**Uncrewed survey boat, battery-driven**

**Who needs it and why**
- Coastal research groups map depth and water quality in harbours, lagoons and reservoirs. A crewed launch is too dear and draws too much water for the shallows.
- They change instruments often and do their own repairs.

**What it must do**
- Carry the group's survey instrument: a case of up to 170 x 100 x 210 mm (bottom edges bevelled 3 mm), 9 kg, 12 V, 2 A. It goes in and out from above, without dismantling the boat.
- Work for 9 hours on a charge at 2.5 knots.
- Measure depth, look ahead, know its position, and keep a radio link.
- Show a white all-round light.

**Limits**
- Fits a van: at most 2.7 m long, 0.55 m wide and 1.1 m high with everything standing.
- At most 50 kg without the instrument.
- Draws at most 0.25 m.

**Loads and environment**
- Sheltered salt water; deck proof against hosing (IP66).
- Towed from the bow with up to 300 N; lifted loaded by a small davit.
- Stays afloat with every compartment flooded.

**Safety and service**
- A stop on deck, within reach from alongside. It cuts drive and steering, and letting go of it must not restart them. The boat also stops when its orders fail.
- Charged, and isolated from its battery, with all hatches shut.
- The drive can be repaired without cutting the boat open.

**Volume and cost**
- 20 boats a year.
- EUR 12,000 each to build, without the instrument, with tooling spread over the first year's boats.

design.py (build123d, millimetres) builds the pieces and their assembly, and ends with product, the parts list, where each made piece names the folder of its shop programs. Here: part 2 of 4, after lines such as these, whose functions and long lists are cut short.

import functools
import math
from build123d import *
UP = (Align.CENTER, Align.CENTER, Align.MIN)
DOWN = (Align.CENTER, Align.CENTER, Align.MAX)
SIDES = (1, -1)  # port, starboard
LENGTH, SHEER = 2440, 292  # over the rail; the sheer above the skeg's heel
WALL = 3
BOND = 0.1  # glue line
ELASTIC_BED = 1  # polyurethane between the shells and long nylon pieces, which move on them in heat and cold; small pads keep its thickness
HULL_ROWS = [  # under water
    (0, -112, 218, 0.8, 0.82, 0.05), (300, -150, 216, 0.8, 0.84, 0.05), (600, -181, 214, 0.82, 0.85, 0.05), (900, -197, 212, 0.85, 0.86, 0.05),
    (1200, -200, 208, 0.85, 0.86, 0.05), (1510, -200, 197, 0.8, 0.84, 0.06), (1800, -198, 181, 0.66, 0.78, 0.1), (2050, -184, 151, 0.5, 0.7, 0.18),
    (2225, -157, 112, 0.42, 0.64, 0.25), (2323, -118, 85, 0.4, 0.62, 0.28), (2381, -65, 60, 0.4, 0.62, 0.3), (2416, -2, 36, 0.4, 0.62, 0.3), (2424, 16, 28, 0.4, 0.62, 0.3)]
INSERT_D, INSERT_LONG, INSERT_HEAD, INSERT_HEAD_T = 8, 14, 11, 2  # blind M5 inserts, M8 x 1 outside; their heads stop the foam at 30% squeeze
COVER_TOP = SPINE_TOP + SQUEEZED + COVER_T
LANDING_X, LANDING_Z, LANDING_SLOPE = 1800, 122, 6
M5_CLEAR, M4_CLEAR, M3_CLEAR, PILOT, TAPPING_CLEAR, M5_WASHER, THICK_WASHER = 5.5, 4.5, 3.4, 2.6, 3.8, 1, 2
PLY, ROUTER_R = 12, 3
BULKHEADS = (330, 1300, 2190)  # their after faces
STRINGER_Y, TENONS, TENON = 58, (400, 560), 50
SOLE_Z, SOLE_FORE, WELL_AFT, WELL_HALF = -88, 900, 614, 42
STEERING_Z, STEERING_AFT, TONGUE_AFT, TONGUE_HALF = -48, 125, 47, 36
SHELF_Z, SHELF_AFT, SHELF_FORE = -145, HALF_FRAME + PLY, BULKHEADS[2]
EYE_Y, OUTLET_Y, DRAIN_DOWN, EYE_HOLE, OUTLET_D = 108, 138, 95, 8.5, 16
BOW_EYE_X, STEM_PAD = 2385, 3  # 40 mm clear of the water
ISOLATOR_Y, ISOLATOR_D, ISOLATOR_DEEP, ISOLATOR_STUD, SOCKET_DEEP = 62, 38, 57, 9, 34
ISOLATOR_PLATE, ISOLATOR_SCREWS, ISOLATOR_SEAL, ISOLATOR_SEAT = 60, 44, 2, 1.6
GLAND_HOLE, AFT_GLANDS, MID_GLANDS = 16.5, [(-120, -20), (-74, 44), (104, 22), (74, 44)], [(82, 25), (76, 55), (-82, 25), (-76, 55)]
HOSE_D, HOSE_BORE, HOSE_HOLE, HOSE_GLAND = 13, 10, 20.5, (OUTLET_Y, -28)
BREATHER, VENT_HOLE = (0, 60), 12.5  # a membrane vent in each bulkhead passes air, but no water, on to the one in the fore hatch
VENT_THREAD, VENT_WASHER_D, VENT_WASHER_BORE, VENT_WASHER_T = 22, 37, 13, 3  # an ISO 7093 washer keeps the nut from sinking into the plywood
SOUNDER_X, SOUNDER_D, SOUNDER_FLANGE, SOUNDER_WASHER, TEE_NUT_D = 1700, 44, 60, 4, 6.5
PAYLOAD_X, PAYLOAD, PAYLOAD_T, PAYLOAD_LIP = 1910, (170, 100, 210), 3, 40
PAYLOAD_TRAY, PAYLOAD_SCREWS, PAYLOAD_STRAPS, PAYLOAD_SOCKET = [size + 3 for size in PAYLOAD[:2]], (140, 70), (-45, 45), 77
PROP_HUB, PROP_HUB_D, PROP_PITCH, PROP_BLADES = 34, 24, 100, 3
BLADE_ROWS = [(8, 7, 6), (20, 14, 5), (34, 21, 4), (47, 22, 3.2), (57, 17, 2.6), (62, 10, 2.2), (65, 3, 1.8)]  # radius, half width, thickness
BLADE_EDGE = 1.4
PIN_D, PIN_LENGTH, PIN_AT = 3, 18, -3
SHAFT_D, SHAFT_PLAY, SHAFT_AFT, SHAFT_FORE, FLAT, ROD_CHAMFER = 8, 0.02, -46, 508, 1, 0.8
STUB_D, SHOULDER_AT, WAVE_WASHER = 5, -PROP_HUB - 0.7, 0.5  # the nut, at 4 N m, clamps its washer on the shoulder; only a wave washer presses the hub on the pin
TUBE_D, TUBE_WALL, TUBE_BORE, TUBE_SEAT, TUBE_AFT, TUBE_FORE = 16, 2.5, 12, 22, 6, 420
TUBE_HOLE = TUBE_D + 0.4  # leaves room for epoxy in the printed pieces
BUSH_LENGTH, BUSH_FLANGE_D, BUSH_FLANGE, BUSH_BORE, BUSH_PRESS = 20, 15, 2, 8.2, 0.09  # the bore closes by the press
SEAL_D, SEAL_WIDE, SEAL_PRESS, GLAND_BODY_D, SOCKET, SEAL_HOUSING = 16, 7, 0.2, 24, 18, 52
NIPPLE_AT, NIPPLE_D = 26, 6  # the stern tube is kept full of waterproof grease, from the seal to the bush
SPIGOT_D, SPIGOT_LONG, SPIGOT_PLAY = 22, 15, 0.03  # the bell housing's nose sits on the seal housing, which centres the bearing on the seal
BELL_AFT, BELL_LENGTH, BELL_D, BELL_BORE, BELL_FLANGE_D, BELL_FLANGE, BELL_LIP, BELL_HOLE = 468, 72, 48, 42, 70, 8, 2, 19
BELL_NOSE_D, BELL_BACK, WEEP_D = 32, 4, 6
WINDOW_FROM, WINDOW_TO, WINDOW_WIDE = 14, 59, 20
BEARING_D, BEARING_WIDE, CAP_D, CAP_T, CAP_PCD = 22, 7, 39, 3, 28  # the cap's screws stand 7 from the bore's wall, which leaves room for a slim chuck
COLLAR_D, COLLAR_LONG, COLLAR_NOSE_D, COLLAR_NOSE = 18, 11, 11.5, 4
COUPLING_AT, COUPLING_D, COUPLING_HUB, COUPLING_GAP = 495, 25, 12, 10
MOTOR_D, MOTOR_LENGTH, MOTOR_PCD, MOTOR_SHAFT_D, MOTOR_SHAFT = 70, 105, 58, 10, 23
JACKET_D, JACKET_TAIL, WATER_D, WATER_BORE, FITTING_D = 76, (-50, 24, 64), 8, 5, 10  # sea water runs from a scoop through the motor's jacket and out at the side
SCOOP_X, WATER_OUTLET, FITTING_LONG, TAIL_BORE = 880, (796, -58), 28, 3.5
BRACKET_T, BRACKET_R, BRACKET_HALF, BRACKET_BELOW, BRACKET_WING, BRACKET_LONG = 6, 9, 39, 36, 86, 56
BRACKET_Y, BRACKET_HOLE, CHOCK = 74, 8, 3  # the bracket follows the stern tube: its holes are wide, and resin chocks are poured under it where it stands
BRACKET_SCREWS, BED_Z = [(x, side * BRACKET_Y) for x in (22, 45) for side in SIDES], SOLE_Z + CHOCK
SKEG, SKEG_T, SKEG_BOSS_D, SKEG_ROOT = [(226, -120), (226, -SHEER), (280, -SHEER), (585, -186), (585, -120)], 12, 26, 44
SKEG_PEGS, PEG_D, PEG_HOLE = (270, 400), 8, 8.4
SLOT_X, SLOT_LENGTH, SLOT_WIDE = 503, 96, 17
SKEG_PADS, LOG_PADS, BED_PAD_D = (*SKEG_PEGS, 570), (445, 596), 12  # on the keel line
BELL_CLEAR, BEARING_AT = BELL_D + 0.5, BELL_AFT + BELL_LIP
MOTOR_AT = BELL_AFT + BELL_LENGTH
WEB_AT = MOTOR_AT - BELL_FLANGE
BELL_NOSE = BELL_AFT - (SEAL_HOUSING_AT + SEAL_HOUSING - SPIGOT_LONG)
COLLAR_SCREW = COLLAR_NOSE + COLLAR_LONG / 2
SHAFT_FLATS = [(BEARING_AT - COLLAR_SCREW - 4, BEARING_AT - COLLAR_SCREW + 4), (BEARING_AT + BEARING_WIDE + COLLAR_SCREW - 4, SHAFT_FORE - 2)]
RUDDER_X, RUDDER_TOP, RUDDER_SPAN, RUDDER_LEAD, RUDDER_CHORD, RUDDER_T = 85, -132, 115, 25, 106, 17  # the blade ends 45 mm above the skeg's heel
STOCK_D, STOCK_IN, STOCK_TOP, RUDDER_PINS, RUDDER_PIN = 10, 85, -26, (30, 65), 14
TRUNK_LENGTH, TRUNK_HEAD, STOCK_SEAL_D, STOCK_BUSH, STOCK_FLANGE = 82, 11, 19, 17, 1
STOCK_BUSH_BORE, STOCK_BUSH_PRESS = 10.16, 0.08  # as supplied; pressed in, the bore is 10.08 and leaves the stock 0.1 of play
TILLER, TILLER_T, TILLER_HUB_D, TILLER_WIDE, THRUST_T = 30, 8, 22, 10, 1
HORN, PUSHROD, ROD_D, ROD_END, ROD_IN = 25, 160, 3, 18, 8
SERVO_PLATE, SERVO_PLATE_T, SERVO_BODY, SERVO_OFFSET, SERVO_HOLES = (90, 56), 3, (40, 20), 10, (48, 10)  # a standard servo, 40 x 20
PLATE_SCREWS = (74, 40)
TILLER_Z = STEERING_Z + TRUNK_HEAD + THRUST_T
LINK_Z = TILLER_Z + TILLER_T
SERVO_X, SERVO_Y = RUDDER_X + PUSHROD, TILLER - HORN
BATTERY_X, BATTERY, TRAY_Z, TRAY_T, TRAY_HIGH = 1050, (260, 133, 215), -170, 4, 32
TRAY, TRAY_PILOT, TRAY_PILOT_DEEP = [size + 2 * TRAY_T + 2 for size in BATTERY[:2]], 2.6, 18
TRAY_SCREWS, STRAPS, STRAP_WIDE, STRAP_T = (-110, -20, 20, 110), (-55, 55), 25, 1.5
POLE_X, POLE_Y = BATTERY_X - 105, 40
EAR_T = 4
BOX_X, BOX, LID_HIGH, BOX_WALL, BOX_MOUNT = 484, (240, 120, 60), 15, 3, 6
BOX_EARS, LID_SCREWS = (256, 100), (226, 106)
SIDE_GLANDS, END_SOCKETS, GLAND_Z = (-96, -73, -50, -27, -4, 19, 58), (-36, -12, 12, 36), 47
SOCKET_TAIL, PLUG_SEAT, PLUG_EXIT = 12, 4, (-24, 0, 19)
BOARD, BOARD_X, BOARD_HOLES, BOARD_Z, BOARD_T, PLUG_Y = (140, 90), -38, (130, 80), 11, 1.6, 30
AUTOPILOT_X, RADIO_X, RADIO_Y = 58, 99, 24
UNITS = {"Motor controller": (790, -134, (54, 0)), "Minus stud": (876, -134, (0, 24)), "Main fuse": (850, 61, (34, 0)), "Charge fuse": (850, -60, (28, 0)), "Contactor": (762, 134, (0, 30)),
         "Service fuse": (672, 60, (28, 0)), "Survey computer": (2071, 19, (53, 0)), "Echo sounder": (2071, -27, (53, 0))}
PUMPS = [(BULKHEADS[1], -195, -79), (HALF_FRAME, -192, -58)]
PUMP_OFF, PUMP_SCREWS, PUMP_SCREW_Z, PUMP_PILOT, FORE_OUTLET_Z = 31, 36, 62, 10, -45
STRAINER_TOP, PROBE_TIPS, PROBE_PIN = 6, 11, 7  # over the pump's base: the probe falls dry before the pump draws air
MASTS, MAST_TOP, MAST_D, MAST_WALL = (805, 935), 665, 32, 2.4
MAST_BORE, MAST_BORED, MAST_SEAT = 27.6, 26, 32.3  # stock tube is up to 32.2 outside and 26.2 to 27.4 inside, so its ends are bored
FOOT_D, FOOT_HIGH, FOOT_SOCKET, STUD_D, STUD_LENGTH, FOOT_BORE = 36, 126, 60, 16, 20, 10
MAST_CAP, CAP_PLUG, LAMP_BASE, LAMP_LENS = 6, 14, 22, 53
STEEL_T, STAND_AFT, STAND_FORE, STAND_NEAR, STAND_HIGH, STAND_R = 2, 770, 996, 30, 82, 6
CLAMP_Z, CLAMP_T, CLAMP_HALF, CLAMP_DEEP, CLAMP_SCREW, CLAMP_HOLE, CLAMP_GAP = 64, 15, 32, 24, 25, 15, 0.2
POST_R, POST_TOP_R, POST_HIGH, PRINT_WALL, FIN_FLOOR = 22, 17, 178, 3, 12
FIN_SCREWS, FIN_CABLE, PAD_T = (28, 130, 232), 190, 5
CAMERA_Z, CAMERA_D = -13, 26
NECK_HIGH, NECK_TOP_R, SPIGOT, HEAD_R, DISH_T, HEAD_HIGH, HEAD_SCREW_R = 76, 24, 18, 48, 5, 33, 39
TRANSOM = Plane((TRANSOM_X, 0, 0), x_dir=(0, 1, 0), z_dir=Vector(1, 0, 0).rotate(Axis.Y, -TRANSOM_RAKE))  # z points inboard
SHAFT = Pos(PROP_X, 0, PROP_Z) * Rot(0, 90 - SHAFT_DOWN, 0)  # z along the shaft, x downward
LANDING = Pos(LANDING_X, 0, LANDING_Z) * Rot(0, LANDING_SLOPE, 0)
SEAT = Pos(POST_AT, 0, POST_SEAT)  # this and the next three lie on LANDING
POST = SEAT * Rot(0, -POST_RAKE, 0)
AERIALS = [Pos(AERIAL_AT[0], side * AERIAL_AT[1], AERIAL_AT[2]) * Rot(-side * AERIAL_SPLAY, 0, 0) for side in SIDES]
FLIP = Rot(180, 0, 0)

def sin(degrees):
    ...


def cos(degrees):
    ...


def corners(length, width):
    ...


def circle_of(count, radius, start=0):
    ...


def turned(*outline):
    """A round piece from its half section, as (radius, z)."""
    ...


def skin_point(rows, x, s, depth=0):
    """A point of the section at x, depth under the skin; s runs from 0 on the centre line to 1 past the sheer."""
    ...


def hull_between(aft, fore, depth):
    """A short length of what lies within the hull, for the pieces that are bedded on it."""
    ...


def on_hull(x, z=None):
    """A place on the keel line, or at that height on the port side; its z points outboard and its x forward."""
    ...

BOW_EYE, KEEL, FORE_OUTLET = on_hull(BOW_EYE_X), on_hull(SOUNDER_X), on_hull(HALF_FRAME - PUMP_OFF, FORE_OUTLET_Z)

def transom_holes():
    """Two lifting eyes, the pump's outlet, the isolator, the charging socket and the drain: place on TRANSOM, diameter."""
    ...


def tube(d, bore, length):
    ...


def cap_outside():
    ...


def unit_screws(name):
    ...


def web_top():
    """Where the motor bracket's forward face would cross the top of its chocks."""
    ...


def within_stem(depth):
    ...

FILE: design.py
def make_bow_block():
    with BuildPart() as block:
        Cylinder(18, WALL + PLY, align=DOWN)
        add(within_stem(WALL + BOND), mode=Mode.INTERSECT)
        Cylinder(EYE_HOLE / 2, 4 * PLY, mode=Mode.SUBTRACT)
    return block.part


def make_stem_pad():  # a flat seat for the bow eye
    with BuildPart() as pad:
        with Locations((0, 0, STEM_PAD)):
            Cone(15, 11, 3 * STEM_PAD, align=DOWN)
        add(within_stem(-BOND), mode=Mode.SUBTRACT)
        Cylinder(EYE_HOLE / 2, 4 * PLY, mode=Mode.SUBTRACT)
    return pad.part


def tray(size, thick, high, screws):
    """A sheet with four sides bent up; size is taken between them."""
    length, width = size
    with BuildPart() as pan:
        for plane, across, along in ((Plane.YZ, width, length), (Plane.XZ, length, width)):
            with BuildSketch(plane):
                RectangleRounded(across + 2 * thick, 2 * high, 2 * thick, align=(Align.CENTER, Align.MIN))
                with Locations((0, thick)):
                    RectangleRounded(across, 2 * high, thick, align=(Align.CENTER, Align.MIN), mode=Mode.SUBTRACT)
                split(bisect_by=Plane.XZ.offset(-high), keep=Keep.TOP)
            extrude(amount=along / 2 - thick, both=True)
        with Locations(*((x, y, thick) for x, y in screws)):
            CounterSinkHole(M4_CLEAR / 2, 4, counter_sink_angle=90)
    return pan.part


BATTERY_PAN = (TRAY, TRAY_T, TRAY_HIGH, [(x, side * STRINGER_Y) for x in TRAY_SCREWS for side in SIDES])
PAYLOAD_PAN = (PAYLOAD_TRAY, PAYLOAD_T, PAYLOAD_LIP, corners(*PAYLOAD_SCREWS))


def make_battery_tray():
    return tray(*BATTERY_PAN)


def make_payload_tray():
    return tray(*PAYLOAD_PAN)


# ---------------------------------------------------------------- drive


def make_skeg():
    aft, fore = SKEG[0][0], SKEG[-1][0]
    with BuildPart() as skeg:
        with BuildSketch(Plane.XY.offset(-100)), Locations(((aft + fore) / 2, 0)):
            SlotOverall(fore - aft + 6, SKEG_ROOT)
        extrude(amount=-120)
        add(hull_between(aft - 40, fore + 40, -4), mode=Mode.INTERSECT)
        with BuildPart(mode=Mode.PRIVATE) as fin:
            with BuildSketch(Plane.XZ) as side:
                Polygon(*SKEG, align=None)
                fillet(side.vertices().sort_by(Axis.Y)[:2], 20)
            extrude(amount=SKEG_T / 2, both=True)
            fillet([e for e in fin.edges().filter_by(Plane.XZ) if e.center().Z < -190], SKEG_T / 2 - 1.5)
        add(fin.part)
        add(SHAFT * turned((0, TUBE_AFT + 4), (SKEG_BOSS_D / 2 - 3, TUBE_AFT + 4), (SKEG_BOSS_D / 2, 30), (SKEG_BOSS_D / 2, 350), (0, 350)))
        add(hull_between(aft - 50, fore + 50, -ELASTIC_BED), mode=Mode.SUBTRACT)
        with Locations(*(on_hull(x) * Pos(0, 0, BOND) for x in SKEG_PADS)):
            Cylinder(BED_PAD_D / 2, 2 * ELASTIC_BED, align=UP)
        with Locations(*(skin_point(HULL_ROWS, x, 0) for x in SKEG_PEGS)):  # they place the skeg, and the stern tube places the shaft log
            Cylinder(PEG_D / 2, 2 * WALL)
        with Locations(SHAFT):
            Cylinder(TUBE_HOLE / 2, TUBE_FORE, align=UP, mode=Mode.SUBTRACT)
    return skeg.part


def make_shaft_log():
    aft, fore = SLOT_X - SLOT_LENGTH / 2 - 20, SLOT_X + SLOT_LENGTH / 2 + 55
    with BuildPart() as log:
        with BuildSketch(Plane.XY.offset(-150)), Locations(((aft + fore) / 2, 0)):
            SlotOverall(fore - aft, SKEG_ROOT)
        extrude(amount=-50)
        add(hull_between(aft - 30, fore + 30, WALL + 5), mode=Mode.SUBTRACT)
        with Locations(SHAFT * Pos(0, 0, 240)):
            Cylinder(SKEG_BOSS_D / 2, 150, align=UP)
            Box(30, SKEG_BOSS_D, 150, align=(Align.MIN, Align.CENTER, Align.MIN))
        add(hull_between(aft - 40, fore + 40, WALL + ELASTIC_BED), mode=Mode.INTERSECT)
        with Locations(*(on_hull(x) * Pos(0, 0, -WALL - BOND) for x in LOG_PADS)):
            Cylinder(BED_PAD_D / 2, 2 * ELASTIC_BED, align=DOWN)
        with Locations(SHAFT):
            Cylinder(TUBE_HOLE / 2, TUBE_FORE, align=UP, mode=Mode.SUBTRACT)
    return log.part


def make_stern_tube():
    with BuildPart() as stern_tube:
        add(tube(TUBE_D, TUBE_D - 2 * TUBE_WALL, TUBE_FORE - TUBE_AFT))
        Cylinder(TUBE_BORE / 2, TUBE_SEAT, align=UP, mode=Mode.SUBTRACT)  # reamed for the bush
    return stern_tube.part


def bush_outside():
    body = (TUBE_BORE + BUSH_PRESS) / 2
    return [(BUSH_FLANGE_D / 2, -BUSH_FLANGE), (BUSH_FLANGE_D / 2, 0), (body, 0), (body, BUSH_LENGTH - 1), (body - 0.5, BUSH_LENGTH)]


def make_bush():
    return turned((BUSH_BORE / 2, -BUSH_FLANGE), *bush_outside(), (BUSH_BORE / 2, BUSH_LENGTH))


def seal_housing_profile():
    """Outside from aft, and inside from forward: the seat of a seal 8 x 16 x 7, a grease chamber, the stern tube's socket."""
    body, socket, seat, wall = GLAND_BODY_D / 2, TUBE_D / 2 + BOND / 2, SEAL_D / 2, SEAL_HOUSING - SEAL_WIDE
    spigot, shoulder = (SPIGOT_D - SPIGOT_PLAY) / 2, SEAL_HOUSING - SPIGOT_LONG
    return ([(body - 0.5, 0), (body, 0.5), (body, shoulder), (spigot, shoulder), (spigot, SEAL_HOUSING - 1), (spigot - 0.5, SEAL_HOUSING)],
            [(seat + 0.5, SEAL_HOUSING), (seat, SEAL_HOUSING - 0.5), (seat, wall), (5, wall), (5, SOCKET), (socket, SOCKET), (socket, 0.5), (socket + 0.5, 0)])


NIPPLE = Pos(-GLAND_BODY_D / 2, 0, NIPPLE_AT) * Rot(0, -90, 0)


def make_seal_housing():
    outside, bore = seal_housing_profile()
    with BuildPart() as housing:
        add(turned(*outside, *bore))
        with Locations(NIPPLE):
            Hole(NIPPLE_D / 2, GLAND_BODY_D / 2)  # M6
    return housing.part


def rod(d, length):
    """A ground shaft with chamfered ends."""
    r = (d - SHAFT_PLAY) / 2
    return turned((0, 0), (r - ROD_CHAMFER, 0), (r, ROD_CHAMFER), (r, length - ROD_CHAMFER), (r - ROD_CHAMFER, length), (0, length))


def shaft_stub():
    """The M5 end and its shoulder."""
    stub, r = STUB_D / 2, (SHAFT_D - SHAFT_PLAY) / 2
    return [(stub - 0.5, SHAFT_AFT), (stub, SHAFT_AFT + 0.5), (stub, SHOULDER_AT), (r - 0.2, SHOULDER_AT), (r, SHOULDER_AT + 0.2)]


def make_propeller_shaft():
    r = (SHAFT_D - SHAFT_PLAY) / 2
    with BuildPart() as shaft:
        add(turned((0, SHAFT_AFT), *shaft_stub(), (r, SHAFT_FORE - ROD_CHAMFER), (r - ROD_CHAMFER, SHAFT_FORE), (0, SHAFT_FORE)))
        for aft, fore in SHAFT_FLATS:
            with Locations((FLAT - SHAFT_D / 2, 0, aft)):
                Box(2, SHAFT_D, fore - aft, align=(Align.MAX, Align.CENTER, Align.MIN), mode=Mode.SUBTRACT)
        with Locations(Pos(0, 0, PIN_AT) * Rot(0, 90, 0)):
            Cylinder(PIN_D / 2, 2 * SHAFT_D, mode=Mode.SUBTRACT)
    return shaft.part


def helicoid(x, y):
    """The height of a blade's middle surface."""
    return PROP_PITCH * math.atan2(y, x) / math.tau - PROP_HUB / 2


@functools.cache
def propeller_casting():
    sections = []
    for x, half, thick in BLADE_ROWS:
        across = [k / 4 - 1 for k in range(9)]
        back, face = ([Vector(x, t * half, helicoid(x, t * half) + side * (BLADE_EDGE + (thick - BLADE_EDGE) * (1 - t * t)) / 2) for t in across] for side in SIDES)
        sections.append(Wire([Edge.make_spline(back), Edge.make_line(back[-1], face[-1]), Edge.make_spline(face[::-1]), Edge.make_line(face[0], back[0])]))
    with BuildPart() as casting:
        Cylinder(PROP_HUB_D / 2, PROP_HUB, align=DOWN, rotation=(0, 0, 60))
        with PolarLocations(0, PROP_BLADES):
            add(Solid.make_loft(sections))
        with BuildSketch():
            SlotOverall(PIN_LENGTH + 2.4, PIN_D + 0.3)
        extrude(amount=PIN_AT - PIN_D / 2, mode=Mode.SUBTRACT)
    return casting.part


def make_propeller():
    with BuildPart() as propeller:
        add(propeller_casting())
        Hole(SHAFT_D / 2)
    return propeller.part


def collar_outside():
    body, end = COLLAR_D / 2, COLLAR_NOSE + COLLAR_LONG
    return [(COLLAR_NOSE_D / 2, 0), (COLLAR_NOSE_D / 2, COLLAR_NOSE), (body - 0.5, COLLAR_NOSE), (body, COLLAR_NOSE + 0.5), (body, end)]


def make_collar():
    with BuildPart() as collar:
        add(turned((SHAFT_D / 2, 0), *collar_outside(), (SHAFT_D / 2, COLLAR_NOSE + COLLAR_LONG)))
        with Locations(Pos(0, 0, COLLAR_SCREW) * Rot(0, -90, 0)):
            Cylinder(2, COLLAR_D, align=UP, mode=Mode.SUBTRACT)  # M4
    return collar.part


def bell_outside():
    nose, body, flange, neck = BELL_NOSE_D / 2, BELL_D / 2, BELL_FLANGE_D / 2, BELL_LENGTH - BELL_FLANGE
    return [(nose - 1, -BELL_NOSE), (nose, 1 - BELL_NOSE), (nose, -BELL_BACK), (body - 1, -BELL_BACK), (body, 1 - BELL_BACK), (body, neck), (flange - 0.5, neck), (flange, neck + 0.5), (flange, BELL_LENGTH)]


def bell_socket():
    """From aft: the bore that takes the seal housing's spigot."""
    bore = SPIGOT_D / 2
    return [(bore + 0.4, -BELL_NOSE), (bore, 0.4 - BELL_NOSE), (bore, 0)]


def bell_inside():
    """The motor's pilot, the seat of a 608 bearing, and its shoulder."""
    bore, seat, floor = BELL_BORE / 2, BEARING_D / 2, BELL_LIP + BEARING_WIDE
    return [(bore + 0.5, BELL_LENGTH), (bore, BELL_LENGTH - 0.5), (bore, floor), (seat + 0.4, floor), (seat, floor - 0.4), (seat, BELL_LIP), (BELL_HOLE / 2, BELL_LIP), (BELL_HOLE / 2, 0)]


MOTOR_SCREWS, CAP_SCREWS, CAP_TAPPED = circle_of(4, MOTOR_PCD / 2, 45), circle_of(3, CAP_PCD / 2), 8
WEEP = Pos(-BELL_NOSE_D / 2, 0, BELL_LIP - COLLAR_SCREW) * Rot(0, -90, 0)  # drains what passes the seal, and lets a key reach the collar


def window_outline():
    with BuildSketch() as outline, Locations(((WINDOW_FROM + WINDOW_TO) / 2, 0)):
        RectangleRounded(WINDOW_TO - WINDOW_FROM, WINDOW_WIDE, 5)
    return outline.sketch


def make_bell_housing():
    with BuildPart() as bell:
        add(turned(*bell_outside(), *bell_inside(), *bell_socket()[::-1]))
        with Locations(*((x, y, BELL_LENGTH) for x, y in MOTOR_SCREWS)):
            Hole(M5_CLEAR / 2, BELL_FLANGE)
        with Locations(*((x, y, BELL_LIP + BEARING_WIDE) for x, y in CAP_SCREWS)):
            Hole(1.5, CAP_TAPPED)  # M3
            Hole(1.25, CAP_TAPPED + 1)
        with Locations(WEEP):
            Hole(WEEP_D / 2, BELL_NOSE_D)
        extrude(Plane((0, 0, 0), x_dir=(0, 0, 1), z_dir=(-1, 0, 0)) * window_outline(), amount=BELL_D, mode=Mode.SUBTRACT)  # to reach the set screws
    return bell.part


def cap_outline():
    with BuildSketch() as outline:
        Circle(CAP_D / 2)
        Circle(BELL_HOLE / 2, mode=Mode.SUBTRACT)
        with Locations(*CAP_SCREWS):
            Circle(M3_CLEAR / 2, mode=Mode.SUBTRACT)
    return outline.sketch


def make_bearing_cap():
    with BuildPart() as cap:
        extrude(cap_outline(), amount=CAP_T)
    return cap.part


def bracket_wings():
    with BuildSketch() as wings, Locations((BRACKET_LONG, 0)):
        RectangleRounded(BRACKET_LONG - BRACKET_R - 4, 2 * BRACKET_WING, 6, align=(Align.MAX, Align.CENTER))
    return wings.sketch


def bracket_web():
    """The web's forward face, in the bracket's own frame."""
    return Pos(-web_top(), 0, -BED_Z) * SHAFT * Pos(0, 0, WEB_AT)


def make_motor_bracket():
    """Its origin lies level with the chocks, under the bend; the web hangs square to the shaft."""
    web = Plane(bracket_web())
    down, thick = web.x_dir, web.z_dir * -BRACKET_T
    tip = web.origin + down * BRACKET_BELOW
    knee = thick - down * ((BRACKET_T - thick.Z) / -down.Z)
    with BuildPart() as bracket:
        with BuildSketch(Plane.XZ) as side:
            Polygon((0, 0), (BRACKET_LONG, 0), (BRACKET_LONG, BRACKET_T), *((p.X, p.Z) for p in (knee, tip + thick, tip)), align=None)
            fillet(side.vertices().sort_by_distance((knee.X, knee.Z))[0], BRACKET_R + BRACKET_T)
            fillet(side.vertices().sort_by_distance((0, 0))[0], BRACKET_R)
        extrude(amount=BRACKET_HALF, both=True)
        extrude(bracket_wings(), amount=BRACKET_T)
        with Locations(*((x, y, BRACKET_T) for x, y in BRACKET_SCREWS)):
            Hole(BRACKET_HOLE / 2, BRACKET_T)
        with Locations(web):
            Hole(BELL_CLEAR / 2, BRACKET_T)
            with Locations(*MOTOR_SCREWS):
                Hole(M5_CLEAR / 2, BRACKET_T)
    return bracket.part


def make_chock():
    with BuildPart() as chock:
        with BuildSketch():
            with Locations((BRACKET_LONG, 0)):
                RectangleRounded(BRACKET_LONG - BRACKET_R - 4, 2 * (BRACKET_WING - BRACKET_Y), 6, align=(Align.MAX, Align.CENTER))
            with Locations(*((x, 0) for x, _ in BRACKET_SCREWS[::2])):
                Circle(TEE_NUT_D / 2, mode=Mode.SUBTRACT)
        extrude(amount=CHOCK)
    return chock.part


# ---------------------------------------------------------------- steering


def make_rudder_blade():
    def foil(z, lead, chord, thick):
        shape = [(0.03, 0.24), (0.12, 0.41), (0.3, 0.5), (0.6, 0.39), (1, 0.07)]
        port = [Vector(lead - u * chord, v * thick, z) for u, v in shape]
        points = [Vector(p.X, -p.Y, z) for p in port[::-1]] + [Vector(lead, 0, z)] + port
        return Wire([Edge.make_spline(points), Edge.make_line(points[-1], points[0])])

    with BuildPart() as blade:
        add(Solid.make_loft([foil(0, RUDDER_LEAD, RUDDER_CHORD, RUDDER_T), foil(-RUDDER_SPAN, RUDDER_LEAD - 5, RUDDER_CHORD - 18, RUDDER_T - 2)]))
        Hole(STOCK_D / 2 + BOND, STOCK_IN)
        with Locations(*(Pos(0, 0, -z) * Rot(90, 0, 0) for z in RUDDER_PINS)):
            Cylinder(PIN_D / 2 + 2 * BOND, 2 * RUDDER_T, mode=Mode.SUBTRACT)
    return blade.part


STOCK_LENGTH = STOCK_TOP - RUDDER_TOP + STOCK_IN
STOCK_FLAT = STOCK_LENGTH - STOCK_TOP + TILLER_Z


def make_rudder_stock():
    with BuildPart() as stock:
        add(rod(STOCK_D, STOCK_LENGTH))
        with Locations((STOCK_D / 2 - FLAT, 0, STOCK_FLAT)):
            Box(2, STOCK_D, TILLER_T, align=(Align.MIN, Align.CENTER, Align.MIN), mode=Mode.SUBTRACT)
        with Locations(*(Pos(0, 0, STOCK_IN - z) * Rot(90, 0, 0) for z in RUDDER_PINS)):
            Cylinder((PIN_D + BOND) / 2, 2 * STOCK_D, mode=Mode.SUBTRACT)
    return stock.part


def trunk_outside():
    body, head = TUBE_D / 2, GLAND_BODY_D / 2
    return [(body - 0.5, -TRUNK_LENGTH), (body, 0.5 - TRUNK_LENGTH), (body, 0), (head, 0), (head, TRUNK_HEAD)]


SEAL_FLOOR = TRUNK_HEAD - SEAL_WIDE - STOCK_FLANGE


def trunk_seat():
    """For a seal 10 x 19 x 7, over the flange of the upper bush."""
    seat = STOCK_SEAL_D / 2
    return [(seat + 0.5, TRUNK_HEAD), (seat, TRUNK_HEAD - 0.5), (seat, SEAL_FLOOR), (TUBE_BORE / 2, SEAL_FLOOR)]


def make_rudder_tube():
    return turned((TUBE_BORE / 2, -TRUNK_LENGTH), *trunk_outside(), *trunk_seat())


def make_rudder_step():
    with BuildPart() as step:
        with Locations((RUDDER_X, 0, RUDDER_TOP)):
            Cone(26, 16, 32, align=UP)
            Cylinder(TUBE_HOLE / 2, 32, align=UP, mode=Mode.SUBTRACT)
        add(hull_between(RUDDER_X - 40, RUDDER_X + 40, WALL + BOND), mode=Mode.INTERSECT)
    return step.part


def tiller_outline():
    with BuildSketch() as outline:
        Circle(TILLER_HUB_D / 2)
        with Locations((0, TILLER / 2)):
            SlotCenterToCenter(TILLER, TILLER_WIDE, rotation=90)
        fillet(outline.vertices().filter_by_position(Axis.Y, 1, TILLER_HUB_D / 2), 4.5)
    return outline.sketch


def make_tiller():
    with BuildPart() as tiller:
        extrude(tiller_outline(), amount=TILLER_T)
        with Locations((0, 0, TILLER_T)):
            Hole(STOCK_D / 2)
        with Locations((0, TILLER, TILLER_T)):
            Hole(1.5)  # M3
        with Locations(Pos(0, 0, TILLER_T / 2) * Rot(0, 90, 0)):
            Cylinder(2, TILLER_HUB_D, align=UP, mode=Mode.SUBTRACT)  # M4
    return tiller.part


ROD_LENGTH = PUSHROD - 2 * (ROD_END - ROD_IN)


def make_pushrod():  # M3 at both ends
    with BuildPart() as pushrod:
        Cylinder(ROD_D / 2, ROD_LENGTH, align=UP)
    return pushrod.part


def servo_plate_outline():
    with BuildSketch() as outline:
        RectangleRounded(*SERVO_PLATE, 5)
        RectangleRounded(SERVO_BODY[0] + 0.6, SERVO_BODY[1] + 0.6, 1, mode=Mode.SUBTRACT)
        with Locations(*corners(*PLATE_SCREWS)):
            Circle(TAPPING_CLEAR / 2, mode=Mode.SUBTRACT)
    return outline.sketch


def make_servo_plate():
    with BuildPart() as plate:
        extrude(servo_plate_outline(), amount=SERVO_PLATE_T)
        with Locations(*((x, y, SERVO_PLATE_T) for x, y in corners(*SERVO_HOLES))):
            Hole(1.5)  # M3
    return plate.part


def make_distribution_board():
    with BuildPart() as board:
        with BuildSketch():
            Rectangle(*BOARD)
            with Locations(*corners(*BOARD_HOLES)):
                Circle(1.6, mode=Mode.SUBTRACT)
        extrude(amount=BOARD_T)
    return board.part


# ---------------------------------------------------------------- bought parts: screws and nuts

HEADS = {"cap": lambda d: [(0.8 * d + 0.3, 0), (0.8 * d + 0.3, d)], "button": lambda d: [(0.95 * d, 0), (0.95 * d, 0.1 * d), (0.75 * d, 0.36 * d), (0.4 * d, 0.55 * d)],
         "pan": lambda d: [(0.94 * d, 0), (0.94 * d, 0.45 * d), (0.64 * d, 0.82 * d)], "set": lambda d: []}


def screw(head, d, length):
    top = HEADS[head](d)
    high = top[-1][1] if top else 0
    with BuildPart() as piece:
        add(turned((0, -length), (0.38 * d, -length), (d / 2, 0.12 * d - length), (d / 2, 0), *top, (0, high)))
        with BuildSketch(Plane.XY.offset(high)):
            RegularPolygon(0.3 * d, 6)
        extrude(amount=-0.35 * d, mode=Mode.SUBTRACT)
    return piece.part


def wood_screw(length):
    return turned((0, -length), (2, 4.8 - length), (2, -2), (4, 0), (0, 0))


def make_hatch_screw():
    """Its sealing washer is captive, and lies on z = 0."""
    with BuildPart() as piece:
        Cylinder(5, M5_WASHER, align=UP)
        add(Pos(0, 0, M5_WASHER) * screw("button", 5, 16))
    return piece.part


def nut(d, flats, high, collar=0):
    with BuildPart() as piece:
        with BuildSketch():
            RegularPolygon(flats / 2, 6, major_radius=False)
        extrude(amount=high)
        if collar:
            Cylinder(0.46 * flats, high + collar, align=UP)
        Cylinder(d / 2, 4 * high, mode=Mode.SUBTRACT)
    return piece.part


def pin(d, length):
    edge = d / 10
    return turned((0, 0), (d / 2 - edge, 0), (d / 2, edge), (d / 2, length - edge), (d / 2 - edge, length), (0, length))


def make_hatch_insert():
    body, head = INSERT_D / 2, INSERT_HEAD / 2
    return turned((0, -INSERT_LONG), (body - 0.5, -INSERT_LONG), (body, 0.5 - INSERT_LONG), (body, 0), (head, 0), (head, INSERT_HEAD_T - 0.5), (head - 0.5, INSERT_HEAD_T),
                  (2.5, INSERT_HEAD_T), (2.5, 1.5 - INSERT_LONG), (0, 1.5 - INSERT_LONG))


def make_blind_nut():
    return turned((4, 0), (15, 0), (15, 2), (7, 2), (7, 17), (0, 17), (0, 15), (4, 15))


def make_grease_nipple():
    with BuildPart() as nipple:
        add(turned((0, -5.5), (NIPPLE_D / 2, -5.5), (NIPPLE_D / 2, 0), (2, 3), (2, 5.5), (3.25, 7), (2, 10), (0, 10)))
        add(nut(3, 7, 3))
    return nipple.part


def make_tee_nut():
    return turned((2.5, -1.2), (8.5, -1.2), (8.5, 0), (TEE_NUT_D / 2, 0), (TEE_NUT_D / 2, 9), (2.5, 9))


def make_link_pin():
    return turned((0, -5), (1.5, -5), (1.5, 0), (2, 0), (2, 5.2), (3.5, 5.2), (3.5, 8.2), (0, 8.2))


def make_eye_bolt():
    with BuildPart() as eye:
        add(turned((0, -30), (4, -30), (4, 0), (10, 0), (10, 3), (6, 7), (0, 7)))
        with Locations(Pos(0, 0, 18) * Rot(90, 0, 0)):
            Torus(14, 4)
    return eye.part


def gland(d, flats, high, thread, bore):
    with BuildPart() as piece:
        add(turned((bore / 2, -thread), (d / 2, -thread), (d / 2, 5.5), (0.55 * flats, 5.5), (0.55 * flats, high - 5), (d / 2 - 0.4, high), (bore / 2, high)))
        add(nut(bore, flats, 3.5))
    return piece.part


# ---------------------------------------------------------------- bought parts: drive and steering


def lip_seal(shaft_d, seat_d):
    lip, case = shaft_d / 2 - 0.1, (seat_d + SEAL_PRESS) / 2
    return turned((lip, 1), (lip + 1.1, 0), (case, 0), (case, SEAL_WIDE), (lip + 1.1, SEAL_WIDE), (lip, SEAL_WIDE - 1), (lip + 0.7, SEAL_WIDE / 2))


def make_rudder_bush():
    bore, body, end = STOCK_BUSH_BORE / 2, (TUBE_BORE + STOCK_BUSH_PRESS) / 2, STOCK_BUSH - STOCK_FLANGE
    return turned((bore, -STOCK_FLANGE), (9, -STOCK_FLANGE), (9, 0), (body, 0), (body, end - 0.5), (body - 0.3, end), (bore, end))


def jaws(start):
    with BuildSketch() as claws:
        for angle in (start, start + 180):
            Polygon((0, 0), *((20 * cos(angle + a), 20 * sin(angle + a)) for a in (0, 45)), align=None)
        Circle(COUPLING_D / 2, mode=Mode.INTERSECT)
        Circle(7.5, mode=Mode.SUBTRACT)
    return claws.sketch


def coupling_hub(bore, start):
    with BuildPart() as hub:
        add(tube(COUPLING_D, bore, COUPLING_HUB))
        extrude(Pos(0, 0, COUPLING_HUB) * jaws(start), amount=COUPLING_GAP - 1, dir=(0, 0, 1))
        with Locations(Pos(0, 0, COUPLING_HUB / 2) * Rot(0, -90, 0)):
            Cylinder(2, COUPLING_D, align=UP, mode=Mode.SUBTRACT)
    return hub.part


def make_coupling_spider():
    with BuildPart() as spider:
        add(tube(COUPLING_D - 0.4, 11, COUPLING_GAP))
        for start in (0, 90):
            extrude(jaws(start), amount=COUPLING_GAP, dir=(0, 0, 1), mode=Mode.SUBTRACT)
    return spider.part


MOTOR_LEADS = [(-MOTOR_D / 2 - 6, y, MOTOR_LENGTH - 14) for y in (-12, -4, 4, 12)]
JACKET_TAILS = [Pos(JACKET_TAIL[0], side * JACKET_TAIL[1], JACKET_TAIL[2]) * Rot(0, -90, 0) for side in (-1, 1)]  # in, out


def make_motor():
    body, jacket, spigot = MOTOR_D / 2, JACKET_D / 2, BELL_BORE / 2 - 0.01
    with BuildPart() as motor:
        add(turned((8, -2.5), (spigot, -2.5), (spigot, 0), (body, 0), (body, 14), (jacket, 14), (jacket, MOTOR_LENGTH - 24), (body, MOTOR_LENGTH - 24), (body, MOTOR_LENGTH - 3),
                   (body - 3, MOTOR_LENGTH), (0, MOTOR_LENGTH), (0, MOTOR_LENGTH - 6), (5.05, MOTOR_LENGTH - 6), (5.05, 82), (18.5, 82), (18.5, 16), (5.05, 16), (5.05, 0), (8, 0)))
        with Locations((-body, 0, MOTOR_LEADS[0][2])):
            Box(12, 34, 14)
        with Locations(*JACKET_TAILS):
            add(turned((0, -26), (5, -26), (5, -12), (WATER_BORE / 2, -12), (WATER_BORE / 2, 0), (0, 0)))
            Cylinder(TAIL_BORE / 2, 25, align=DOWN, mode=Mode.SUBTRACT)
        add(Pos(0, 0, 16) * tube(JACKET_D - 3, MOTOR_D - 3, MOTOR_LENGTH - 42), mode=Mode.SUBTRACT)  # the jacket's water
        with Locations(*MOTOR_SCREWS):
            Cylinder(2.5, 12, align=UP, mode=Mode.SUBTRACT)
    return motor.part


def water_fitting(high):
    """A skin fitting M10 x 1 with a hose tail; its head stands high outside the hull."""
    stem, tail, bore = FITTING_D / 2, WATER_BORE / 2, TAIL_BORE / 2
    return turned((bore, -FITTING_LONG), (tail, -FITTING_LONG), (tail, -14), (stem, -14), (stem, 0), (9, 0), (8.5, 1.5), (5.5, 2), (4.5, high), (bore, high))


def make_water_scoop():
    with BuildPart() as scoop:
        add(water_fitting(10))
        with Locations((0, 0, 10)):
            Cylinder(3, 2, align=DOWN)
        with Locations(Pos(0, 0, 5.5) * Rot(0, 90, 0)):
            Cylinder(2.25, FITTING_D, align=UP, mode=Mode.SUBTRACT)  # its mouth faces forward
    return scoop.part


def make_motor_rotor():
    r = MOTOR_SHAFT_D / 2
    with BuildPart() as rotor:
        add(turned((0, -MOTOR_SHAFT), (r, -MOTOR_SHAFT), (r, 16.1), (18, 16.1), (18, 81.9), (r, 81.9), (r, MOTOR_LENGTH - 7), (0, MOTOR_LENGTH - 7)))
        with Locations((FLAT - r, 0, -MOTOR_SHAFT)):
            Box(2, MOTOR_SHAFT_D, 16, align=(Align.MAX, Align.CENTER, Align.MIN), mode=Mode.SUBTRACT)
    return rotor.part


SERVO_EAR, SERVO_TOP, SERVO_DEEP, SPLINE_D, SPLINE, HORN_T = 2.5, 11, 27, 5.9, 4.5, 5


def make_servo():
    """Its output's axis at the origin, its ears on z = 0."""
    with BuildPart() as servo:
        with BuildSketch(Plane.XY.offset(-SERVO_DEEP)), Locations((-SERVO_OFFSET, 0)):
            RectangleRounded(*SERVO_BODY, 1.5)
        extrude(amount=SERVO_DEEP + SERVO_TOP)
        with BuildSketch(), Locations((-SERVO_OFFSET, 0)):
            RectangleRounded(SERVO_HOLES[0] + 7, SERVO_BODY[1] - 1, 2)
            with Locations(*corners(*SERVO_HOLES)):
                Circle(2, mode=Mode.SUBTRACT)
        extrude(amount=SERVO_EAR)
        with Locations((0, 0, SERVO_TOP)):
            Hole(4.05, 8)
    return servo.part


def make_servo_output():
    with BuildPart() as output:
        Cylinder(4, 8, align=DOWN)
        with BuildSketch():
            RegularPolygon(SPLINE_D / 2, 25)
        extrude(amount=SPLINE)
        with Locations((0, 0, SPLINE)):
            Hole(1.5, 7)
    return output.part


def make_servo_horn():
    with BuildPart() as horn:
        with BuildSketch():
            Circle(7)
            with Locations((0, HORN / 2)):
                SlotCenterToCenter(HORN, 8, rotation=90)
            Circle(1.6, mode=Mode.SUBTRACT)
            with Locations((0, HORN)):
                Circle(1.5, mode=Mode.SUBTRACT)
        extrude(amount=HORN_T)
        with BuildSketch():
            RegularPolygon(SPLINE_D / 2, 25)
        extrude(amount=SPLINE - 1, mode=Mode.SUBTRACT)
    return horn.part

def make_rod_end():
    with BuildPart() as end:
        Cylinder(5, 5)
        with Locations((ROD_END, 0, 0)):
            Box(ROD_END - 3, 5, 5, align=(Align.MAX, Align.CENTER, Align.CENTER))
        Cylinder(2.03, 6, mode=Mode.SUBTRACT)
        with Locations(Pos(ROD_END, 0, 0) * Rot(0, 90, 0)):
            Hole(ROD_D / 2, ROD_IN + 2)
    return end.part


# ---------------------------------------------------------------- bought parts: electrics and fittings

POST_TOP = 8
# The case of each unit, and its studs and sockets on top
CASES = {"Motor controller": ((96, 60, 40), [(-36, 16), (36, -16), (-4, 20), (8, 20), (20, 20), (32, 20), (-36, -14)]),
         "Contactor": ((44, 46, 48), [(0, 12), (0, -12), (-14, 0)]), "Main fuse": ((54, 30, 26), [(16, 0), (-16, 0)]),
         **dict.fromkeys(("Charge fuse", "Service fuse"), ((42, 20, 22), [(12, 0), (-12, 0)])), "Minus stud": ((26, 34, 18), [(0, 0)]),
         # Supply, autopilot, port aerial, camera, payload, starboard aerial, echo sounder
         "Survey computer": ((90, 48, 150), [(-33, 11), (-11, 11), (11, 11), (33, 11), (-30, -11), (0, -11), (30, -11)]),
         "Echo sounder": ((80, 36, 100), [(30, 0), (-25, 0)])}


def unit(name):
    (length, width, high), posts = CASES[name]
    ears = [(x - UNITS[name][0], y - UNITS[name][1]) for x, y in unit_screws(name)]
    with BuildPart() as case:
        with BuildSketch():
            RectangleRounded(length, width, 5)
        extrude(amount=high)
        chamfer(case.edges().group_by(Axis.Z)[-1], 2)
        with BuildSketch():
            SlotCenterPoint((0, 0), ears[0], 16)
            with Locations(*ears):
                Circle(TAPPING_CLEAR / 2, mode=Mode.SUBTRACT)
        extrude(amount=EAR_T)
        with Locations(*((x, y, high) for x, y in posts)):
            Cylinder(4.5, POST_TOP, align=UP)
        if name in ("Motor controller", "Survey computer"):
            with Locations(*((0, side * width / 2, z) for side in SIDES for z in range(8, high - 4, 6))):
                Box(length - 16, 10, 3, mode=Mode.SUBTRACT)  # cooling fins
    return case.part


def terminal(name, number):
    (_, _, high), posts = CASES[name]
    x, y, _ = UNITS[name]
    return Vector(x + posts[number][0], y + posts[number][1], (SOLE_Z if x < SOLE_FORE else SHELF_Z) + high + POST_TOP)


def carry_handle(span):
    with BuildPart() as handle:
        with BuildSketch(Plane.XZ):
            RectangleRounded(span, 60, 16)
            RectangleRounded(span - 10, 50, 11, mode=Mode.SUBTRACT)
            split(bisect_by=Plane.XZ, keep=Keep.BOTTOM)
        extrude(amount=8, both=True)
    return handle.part


def make_battery():
    with BuildPart() as battery:
        with BuildSketch():
            RectangleRounded(*BATTERY[:2], 8)
        extrude(amount=BATTERY[2])
        chamfer(battery.edges().group_by(Axis.Z)[0], TRAY_T)
        fillet(battery.edges().group_by(Axis.Z)[-1], 5)
        with Locations(*((POLE_X - BATTERY_X, side * POLE_Y, BATTERY[2]) for side in SIDES)):
            Cylinder(9, POST_TOP + 2, align=UP)  # M8 terminals
        add(Pos(0, 0, BATTERY[2]) * carry_handle(170))
    return battery.part


def make_payload():
    with BuildPart() as case:
        with BuildSketch():
            RectangleRounded(*PAYLOAD[:2], 8)
        extrude(amount=PAYLOAD[2])
        chamfer(case.edges().group_by(Axis.Z)[0], PAYLOAD_T)
        with Locations(*((side * PAYLOAD_SOCKET, 0, PAYLOAD[2]) for side in SIDES)):
            Cylinder(4.5, POST_TOP, align=UP)  # data and supply
        add(Pos(0, 0, PAYLOAD[2]) * carry_handle(136))
    return case.part


def strap(load, pan, under=0):
    """Round a load."""
    (_, width), thick, high, _ = pan
    wide, narrow, top = width / 2 + thick, load[1] / 2, thick + load[2]
    with BuildPart() as band:
        with BuildSketch(Plane.YZ):
            with BuildSketch(mode=Mode.PRIVATE) as held:
                Polygon((-wide, -under), (wide, -under), (wide, high), (narrow, top), (-narrow, top), (-wide, high), align=None)
            offset(held.sketch, amount=STRAP_T)
            add(held.sketch, mode=Mode.SUBTRACT)
        extrude(amount=STRAP_WIDE / 2, both=True)
        with Locations((0, narrow - 20, top + STRAP_T)):
            Box(STRAP_WIDE + 6, 34, 9, align=UP)  # cam buckle
    return band.part


PUMP_R, PUMP_HIGH = 27, 84


def make_bilge_pump():
    with BuildPart() as pump:
        add(turned((0, 0), (PUMP_R, 0), (PUMP_R, 30), (PUMP_R - 3, 33), (PUMP_R - 3, PUMP_HIGH - 4), (PUMP_R - 7, PUMP_HIGH), (0, PUMP_HIGH)))
        with PolarLocations(PUMP_R, 14), Locations((0, 0, 1)):
            Box(6, 8, STRAINER_TOP - 1, align=UP, mode=Mode.SUBTRACT)  # strainer
        with Locations((0, 12, PUMP_HIGH)):
            add(tube(HOSE_BORE, HOSE_BORE - 2, 16))
        with Locations((PUMP_OFF, 0, PUMP_SCREW_Z)):
            Box(EAR_T, 2 * PUMP_SCREWS + 16, 20, align=(Align.MAX, Align.CENTER, Align.CENTER))
            Box(12, 20, 20, align=(Align.MAX, Align.CENTER, Align.CENTER))
            with Locations(*(Pos(0, side * PUMP_SCREWS, 0) * Rot(0, 90, 0) for side in SIDES)):
                Hole(TAPPING_CLEAR / 2, EAR_T)
    return pump.part


def make_leak_probe():
    with BuildPart() as probe:
        Box(10, 22, 16, align=(Align.MIN, Align.CENTER, Align.MIN))
        with Locations((5, 6), (5, -6)):
            Cylinder(1.5, PROBE_PIN, align=DOWN)
    return probe.part


def make_transducer():
    """Its flange lies outside the hull; its stem is M44 x 1.5."""
    stem, flange = SOUNDER_D / 2, SOUNDER_FLANGE / 2
    return turned((0, -44), (6, -44), (stem, -40), (stem, 0), (flange, 0), (flange, 1), (stem, 4), (0, 4))


def make_pump_outlet():
    tail = HOSE_BORE / 2
    return turned((tail - 1, -46), (tail, -46), (tail, -28), (8, -28), (8, 0), (14, 0), (13, 3), (tail - 1, 3))


def make_charging_socket():
    return turned((0, -SOCKET_DEEP), (6, -SOCKET_DEEP), (6, -26), (8, -26), (8, 0), (12, 0), (12, 3), (10, 3), (10, 14), (9, 15), (0, 15))


def isolator_plate(thick, bore=0):
    with BuildPart() as plate:
        with BuildSketch():
            RectangleRounded(ISOLATOR_PLATE, ISOLATOR_PLATE, 6)
            with Locations(*corners(ISOLATOR_SCREWS, ISOLATOR_SCREWS)):
                Circle(TAPPING_CLEAR / 2, mode=Mode.SUBTRACT)
            if bore:
                Circle(bore / 2, mode=Mode.SUBTRACT)
        extrude(amount=thick)
    return plate.part


def make_isolator():
    """It is screwed on from outside, and draws out with its leads."""
    body = ISOLATOR_D / 2
    with BuildPart() as isolator:
        add(Pos(0, 0, ISOLATOR_SEAT) * isolator_plate(EAR_T))
        add(turned((0, -ISOLATOR_DEEP), (body - 2, -ISOLATOR_DEEP), (body, 2 - ISOLATOR_DEEP), (body, 3), (12, 3), (12, 13), (7, 13), (7, 18), (0, 18)))
        Box(16, 5, 32, align=UP)  # key
        with Locations(*((side * ISOLATOR_STUD, 0, -ISOLATOR_DEEP) for side in SIDES)):
            Cylinder(4.5, POST_TOP, align=DOWN)
    return isolator.part


def make_panel_socket():
    with BuildPart() as socket:
        add(turned((0, -SOCKET_TAIL), (6, -SOCKET_TAIL), (6, PLUG_SEAT + 9), (0, PLUG_SEAT + 9)))
        add(nut(10, 17, 3))
    return socket.part


def make_plug():
    with BuildPart() as plug:
        add(turned((6, 0), (7.5, 0), (7.5, 24), (5.5, 26), (0, 26), (0, 9), (6, 9)))
        with Locations(Pos(PLUG_EXIT) * Rot(0, 90, 0)):
            Cone(4, 6, -PLUG_EXIT[0], align=UP)
    return plug.part


def make_drain_plug():
    with BuildPart() as plug:
        add(turned((0, -13), (8, -13), (8, 0), (13, 0), (13, 3), (9, 3), (9, 6), (0, 6)))
        Box(18, 4, 14, align=UP)
    return plug.part


def make_vent():
    return turned((0, -VENT_THREAD), (6, -VENT_THREAD), (6, 0), (13, 0), (13, 6), (11, 10), (6, 12), (0, 12))


def make_stop_switch():
    return turned((0, -42), (7.5, -42), (7.5, -14), (8, -14), (8, 0), (15, 0), (15, 14), (8, 16), (8, 24), (16, 24), (16, 32), (12, 38), (0, 40))


def box_glands():
    """Port, then starboard; z points out of the box."""
    return [Pos(x, side * BOX[1] / 2, GLAND_Z) * Rot(-90 * side, 0, 0) for side in SIDES for x in SIDE_GLANDS]


def box_sockets():
    """For the after mast's aerial, the stop switch, the lamp and the fore mast's aerial."""
    return [Pos(BOX[0] / 2, y, GLAND_Z) * Rot(0, 90, 0) for y in END_SOCKETS]


def box_half(high, screw_d):
    with BuildPart() as half:
        with BuildSketch():
            RectangleRounded(*BOX[:2], 7)
        extrude(amount=high)
        with BuildSketch(Plane.XY.offset(BOX_WALL)):
            RectangleRounded(BOX[0] - 2 * BOX_WALL, BOX[1] - 2 * BOX_WALL, 4)
            with Locations(*corners(*LID_SCREWS)):
                Circle(6, mode=Mode.SUBTRACT)
        extrude(amount=high, mode=Mode.SUBTRACT)
        with Locations(*((x, y, high) for x, y in corners(*LID_SCREWS))):
            Hole(screw_d / 2, LID_HIGH)
    return half.part


def make_electronics_box():
    with BuildPart() as box:
        add(box_half(BOX[2], 4))
        with BuildSketch(), Locations(*((x - math.copysign(3, x), y) for x, y in corners(*BOX_EARS))):
            SlotOverall(20, 14)
        extrude(amount=EAR_T)
        with Locations(*((x, y, EAR_T) for x, y in corners(*BOX_EARS))):
            Hole(TAPPING_CLEAR / 2, EAR_T)
        with Locations(*((BOARD_X + x, y, BOARD_Z) for x, y in corners(*BOARD_HOLES))):
            Cylinder(3.5, BOARD_Z - 1, align=DOWN)
            Hole(1.1, BOARD_Z - 2)
        with Locations(*box_glands(), *box_sockets()):
            Hole(6, BOX_WALL)
    return box.part


def module(length, width, high):
    with BuildPart() as case:
        with BuildSketch():
            RectangleRounded(length, width, 3)
        extrude(amount=high)
        chamfer(case.edges().group_by(Axis.Z)[-1], 1.5)
    return case.part


MODULE_HIGH, AERIAL_CUP, LAMP_LEAD = 15, 24, 8.5


def make_mast_aerial():
    cup = MAST_BORE / 2 - BOND
    with BuildPart() as aerial:
        add(turned((cup - 2, 0), (cup, 0), (cup, AERIAL_CUP), (4, AERIAL_CUP), (4, 380), (0, 380), (0, AERIAL_CUP - 3), (cup - 2, AERIAL_CUP - 3)))
        with Locations((LAMP_LEAD, 0, AERIAL_CUP)):
            Hole(2.6, 4)
    return aerial.part


def make_lamp_base():
    return turned((0, -CAP_PLUG), *cap_outside()[:3], (MAST_D / 2 + 1, 0), (MAST_D / 2 + 1, LAMP_BASE), (0, LAMP_BASE))


def make_lamp_lens():
    r = MAST_D / 2
    return turned((r - 2, 0), (r, 0), (r, LAMP_LENS - 3), (r - 3, LAMP_LENS), (0, LAMP_LENS), (0, LAMP_LENS - 3), (r - 2, LAMP_LENS - 5))


CAMERA_LONG = 36


def make_camera():
    body = CAMERA_D / 2
    return turned((0, -CAMERA_LONG), (body, -CAMERA_LONG), (body, 0), (body + 3, 0), (body + 2, 3), (9, 3), (8, 1.5), (0, 2.5))


# ---------------------------------------------------------------- places

ON_SOLE = Pos(BOX_X, 0, SOLE_Z + BOX_MOUNT)  # the electronics box
ON_POST = LANDING * POST
ON_NECK = ON_POST * Pos(0, 0, POST_HIGH)
DISH = NECK_HIGH + DISH_T + 2
ALONG_X, AGAINST_X = Rot(0, 90, 0), Rot(0, -90, 0)
STANDING = Plane.YZ.location  # a bulkhead whose grooves face forward
FACING_AFT = Rot(0, 0, 180) * STANDING
OUTBOARD = [TRANSOM.location * Pos(at) * FLIP for at, _ in transom_holes()]
EYES = [*(place * Rot(0, 0, 90) for place in OUTBOARD[:2]), BOW_EYE * Pos(0, 0, STEM_PAD)]  # all three stand upright, in the plane of the lift
BULKHEAD_GLANDS = [Pos(BULKHEADS[k], y, z) * AGAINST_X for k, glands in enumerate((AFT_GLANDS, MID_GLANDS)) for y, z in glands]
BREATHERS = [Pos(x, *BREATHER) * AGAINST_X for x in BULKHEADS]
CLAMP_SEATS = [Pos(x + side * CLAMP_SCREW, FOOT_D / 2 + STEEL_T, COVER_TOP + CLAMP_Z) * Rot(-90, 0, 0) for x in MASTS for side in SIDES]
ON_PLYWOOD = [*(place * Pos(0, 0, -PLY) * FLIP for place in BULKHEAD_GLANDS), *(OUTBOARD[k] * Pos(0, 0, -WALL - PLY) * FLIP for k in (2, 4))]  # behind glands, pump outlet and charging socket
HOSE_PLACE = Pos(BULKHEADS[0], *HOSE_GLAND) * AGAINST_X
PUMP_PLACES = [Pos(wall - PUMP_OFF, 0, base) for wall, base, _ in PUMPS]
PROBES = [Pos(at) * Rot(0, 0, 180) for at in [(BULKHEADS[0], 0, -138), *((wall, y, base + PROBE_TIPS + PROBE_PIN) for wall, base, y in PUMPS)]]
SOCKETS = [*(ON_SOLE * place for place in box_sockets()), LANDING * SEAT * Pos(0, 0, -PAD_T) * FLIP * Rot(0, 0, -90)]  # the last is the satellite receiver's
PLUGS = [place * Pos(0, 0, PLUG_SEAT) for place in SOCKETS]
ON_TRAY = Pos(PAYLOAD_X, 0, SHELF_Z + PAYLOAD_T)
SERVO = Pos(SERVO_X, SERVO_Y, STEERING_Z + SERVO_PLATE_T)
LINK_ENDS = [Pos(RUDDER_X, TILLER, LINK_Z), Pos(SERVO_X, TILLER, LINK_Z) * Rot(0, 0, 180)]
DIPOLES = [LANDING * place * Rot(0, -LANDING_SLOPE, 0) * Pos(0, 0, 20) for place in AERIALS]
SET_SCREW = 6


def set_screw_at(s, shaft_d):
    return SHAFT * Pos(FLAT - shaft_d / 2 - SET_SCREW, 0, s) * AGAINST_X


def spot(place, x=0, y=0, z=0):
    return (place * Pos(x, y, z)).position


def world(point):
    return [round(v, 2) for v in Vector(point) + Vector(0, 0, SHEER)]


def heading(place, way=1):
    """Where the z of a place points."""
    return [round(v * way, 5) for v in Plane(place).z_dir]


def lead(d, colour, *points):
    """A cable along straight runs between the points, with a bend at each corner."""
    points = [Vector(p) for p in points]
    ways = [(b - a).normalized() for a, b in zip(points, points[1:])]
    runs = [(b - a).length / (1 if k in (0, len(ways) - 1) else 2) for k, (a, b) in enumerate(zip(points, points[1:]))]
    through = [(points[0], ways[0])]
    for k, corner in enumerate(points[1:-1]):
        back = min(max(4.5 * d * math.tan(math.radians(ways[k].get_angle(ways[k + 1])) / 2), 6), 0.95 * runs[k], 0.95 * runs[k + 1])
        through += [(corner - ways[k] * back, ways[k]), (corner + ways[k + 1] * back, ways[k + 1])]
    through.append((points[-1], ways[-1]))
    return {"d": d, "finish": f"{colour} rubber", "through": [["hull", world(p), [round(v, 4) for v in way]] for p, way in through]}


def rise(point, z):
    """From a terminal straight up or down to a height."""
    return [point, Vector(point.X, point.Y, z)]


def drop(point, z):
    return rise(point, z)[::-1]


def in_box(x, y, z=BOARD_Z + BOARD_T):
    return spot(ON_SOLE, x, y, z)


BOX_LEVEL, MODULE_TOP = SOLE_Z + BOX_MOUNT + GLAND_Z, BOX_WALL + MODULE_HIGH
SUPPLY_PLUG = (SIDE_GLANDS[0] + SIDE_GLANDS[1]) / 2
STOP_PLUG, PILOT_PLUG, LAMP_PLUG = (24, -13), (24, 0), (24, 13)


def from_box(side, number, lane, plug_x=None):
    """From a plug on the board, or from the autopilot, out through a side gland as far as the lane."""
    x = SIDE_GLANDS[number]
    plug = in_box(x, side * PLUG_Y, MODULE_TOP) if x == AUTOPILOT_X else in_box(plug_x or x, side * PLUG_Y)
    return [plug, in_box(x, side * PLUG_Y, GLAND_Z), in_box(x, side * lane, GLAND_Z)]


def along(place, *heights):
    """Points on the z of a place."""
    return [spot(place, z=z) for z in heights]


def plugged(number, run):
    """Out of an angled plug, and straight on for that run."""
    return [spot(PLUGS[number], PLUG_EXIT[0] - k, 0, PLUG_EXIT[2]) for k in (0, run)]


def slack_loop(number):
    """From a plug on the box, aft over its lid and back: half a metre of slack to lift the hatch by."""
    y = END_SOCKETS[number]
    return [*plugged(number, 24), (BOX_X - 100, y, 13), (BOX_X - 100, y, 50), (690, y, 50)]


def power_leads():
    controller, contactor = (functools.partial(terminal, name) for name in ("Motor controller", "Contactor"))
    pole_z, wall = TRAY_Z + TRAY_T + BATTERY[2] + POST_TOP / 2, BULKHEADS[0]
    _, (charge_y, charge_z), *mains = AFT_GLANDS
    studs = [OUTBOARD[3] * Pos(side * ISOLATOR_STUD, 0, -ISOLATOR_DEEP - POST_TOP) for side in SIDES]
    bight = [(240, 48), (130, 48), (130, 8), (205, 8), (205, -30)]  # lets the isolator be drawn out of the transom
    to_isolator = [[(wall + 360, y, z), (wall - 45, y, z), *((x, stud.position.Y, high) for x, high in bight), *along(stud, -35, 0)] for (y, z), stud in zip(mains, studs)]
    to_socket = [[(wall + 270, charge_y + y, charge_z), (wall - 60, charge_y + y, charge_z), *along(OUTBOARD[4] * Pos(y, 0), -SOCKET_DEEP - 60, -SOCKET_DEEP)] for y in (2, -2)]
    fuse, fused, minus = terminal("Main fuse", 0), terminal("Main fuse", 1), terminal("Minus stud", 0)
    return [
        lead(6, "red", (POLE_X - 9, POLE_Y, pole_z), (905, POLE_Y, pole_z), *drop(fuse, pole_z)),
        lead(6, "black", (POLE_X - 9, -POLE_Y, pole_z), (minus.X, -POLE_Y, pole_z), (minus.X, -72, 10), *drop(minus, 0)),
        lead(6, "red", *rise(fused, 20), (770, *mains[1]), *to_isolator[1]),
        lead(6, "red", *rise(contactor(0), 16), *to_isolator[0]),
        lead(6, "red", *rise(contactor(1), -8), *drop(controller(0), -8)),
        lead(6, "black", *rise(minus, -14), *drop(controller(1), -14)),
        lead(3, "red", *rise(contactor(0), -18), (725, 152, -24), *drop(terminal("Service fuse", 0), -24)),
        lead(3, "red", *from_box(1, 0, 112, SUPPLY_PLUG - 2.5), (400, 128, -62), (620, 128, -62), (645, 95, -36), *drop(terminal("Service fuse", 1), -36)),
        lead(3, "black", *from_box(1, 1, 135, SUPPLY_PLUG + 2.5), (425, 152, -62), (712, 152, -62), (712, -140, -62), (735, -180, -30), (minus.X - 30, -180, -30), *drop(minus, -30)),
        lead(3, "red", *rise(fused, -30), *drop(terminal("Charge fuse", 0), -30)),
        lead(3, "red", *rise(terminal("Charge fuse", 1), 30), *to_socket[0]),
        lead(3, "black", *rise(minus, 24), (760, -112, 36), *to_socket[1]),
        *(lead(4.5, colour, spot(SHAFT * Pos(0, 0, MOTOR_AT), *MOTOR_LEADS[k]), spot(SHAFT * Pos(-58 - 7 * k, 0, MOTOR_AT), *MOTOR_LEADS[k]), *drop(controller(2 + k), 7 * k - 20))
          for k, colour in enumerate(("grey", "yellow", "green", "blue"))),
    ]
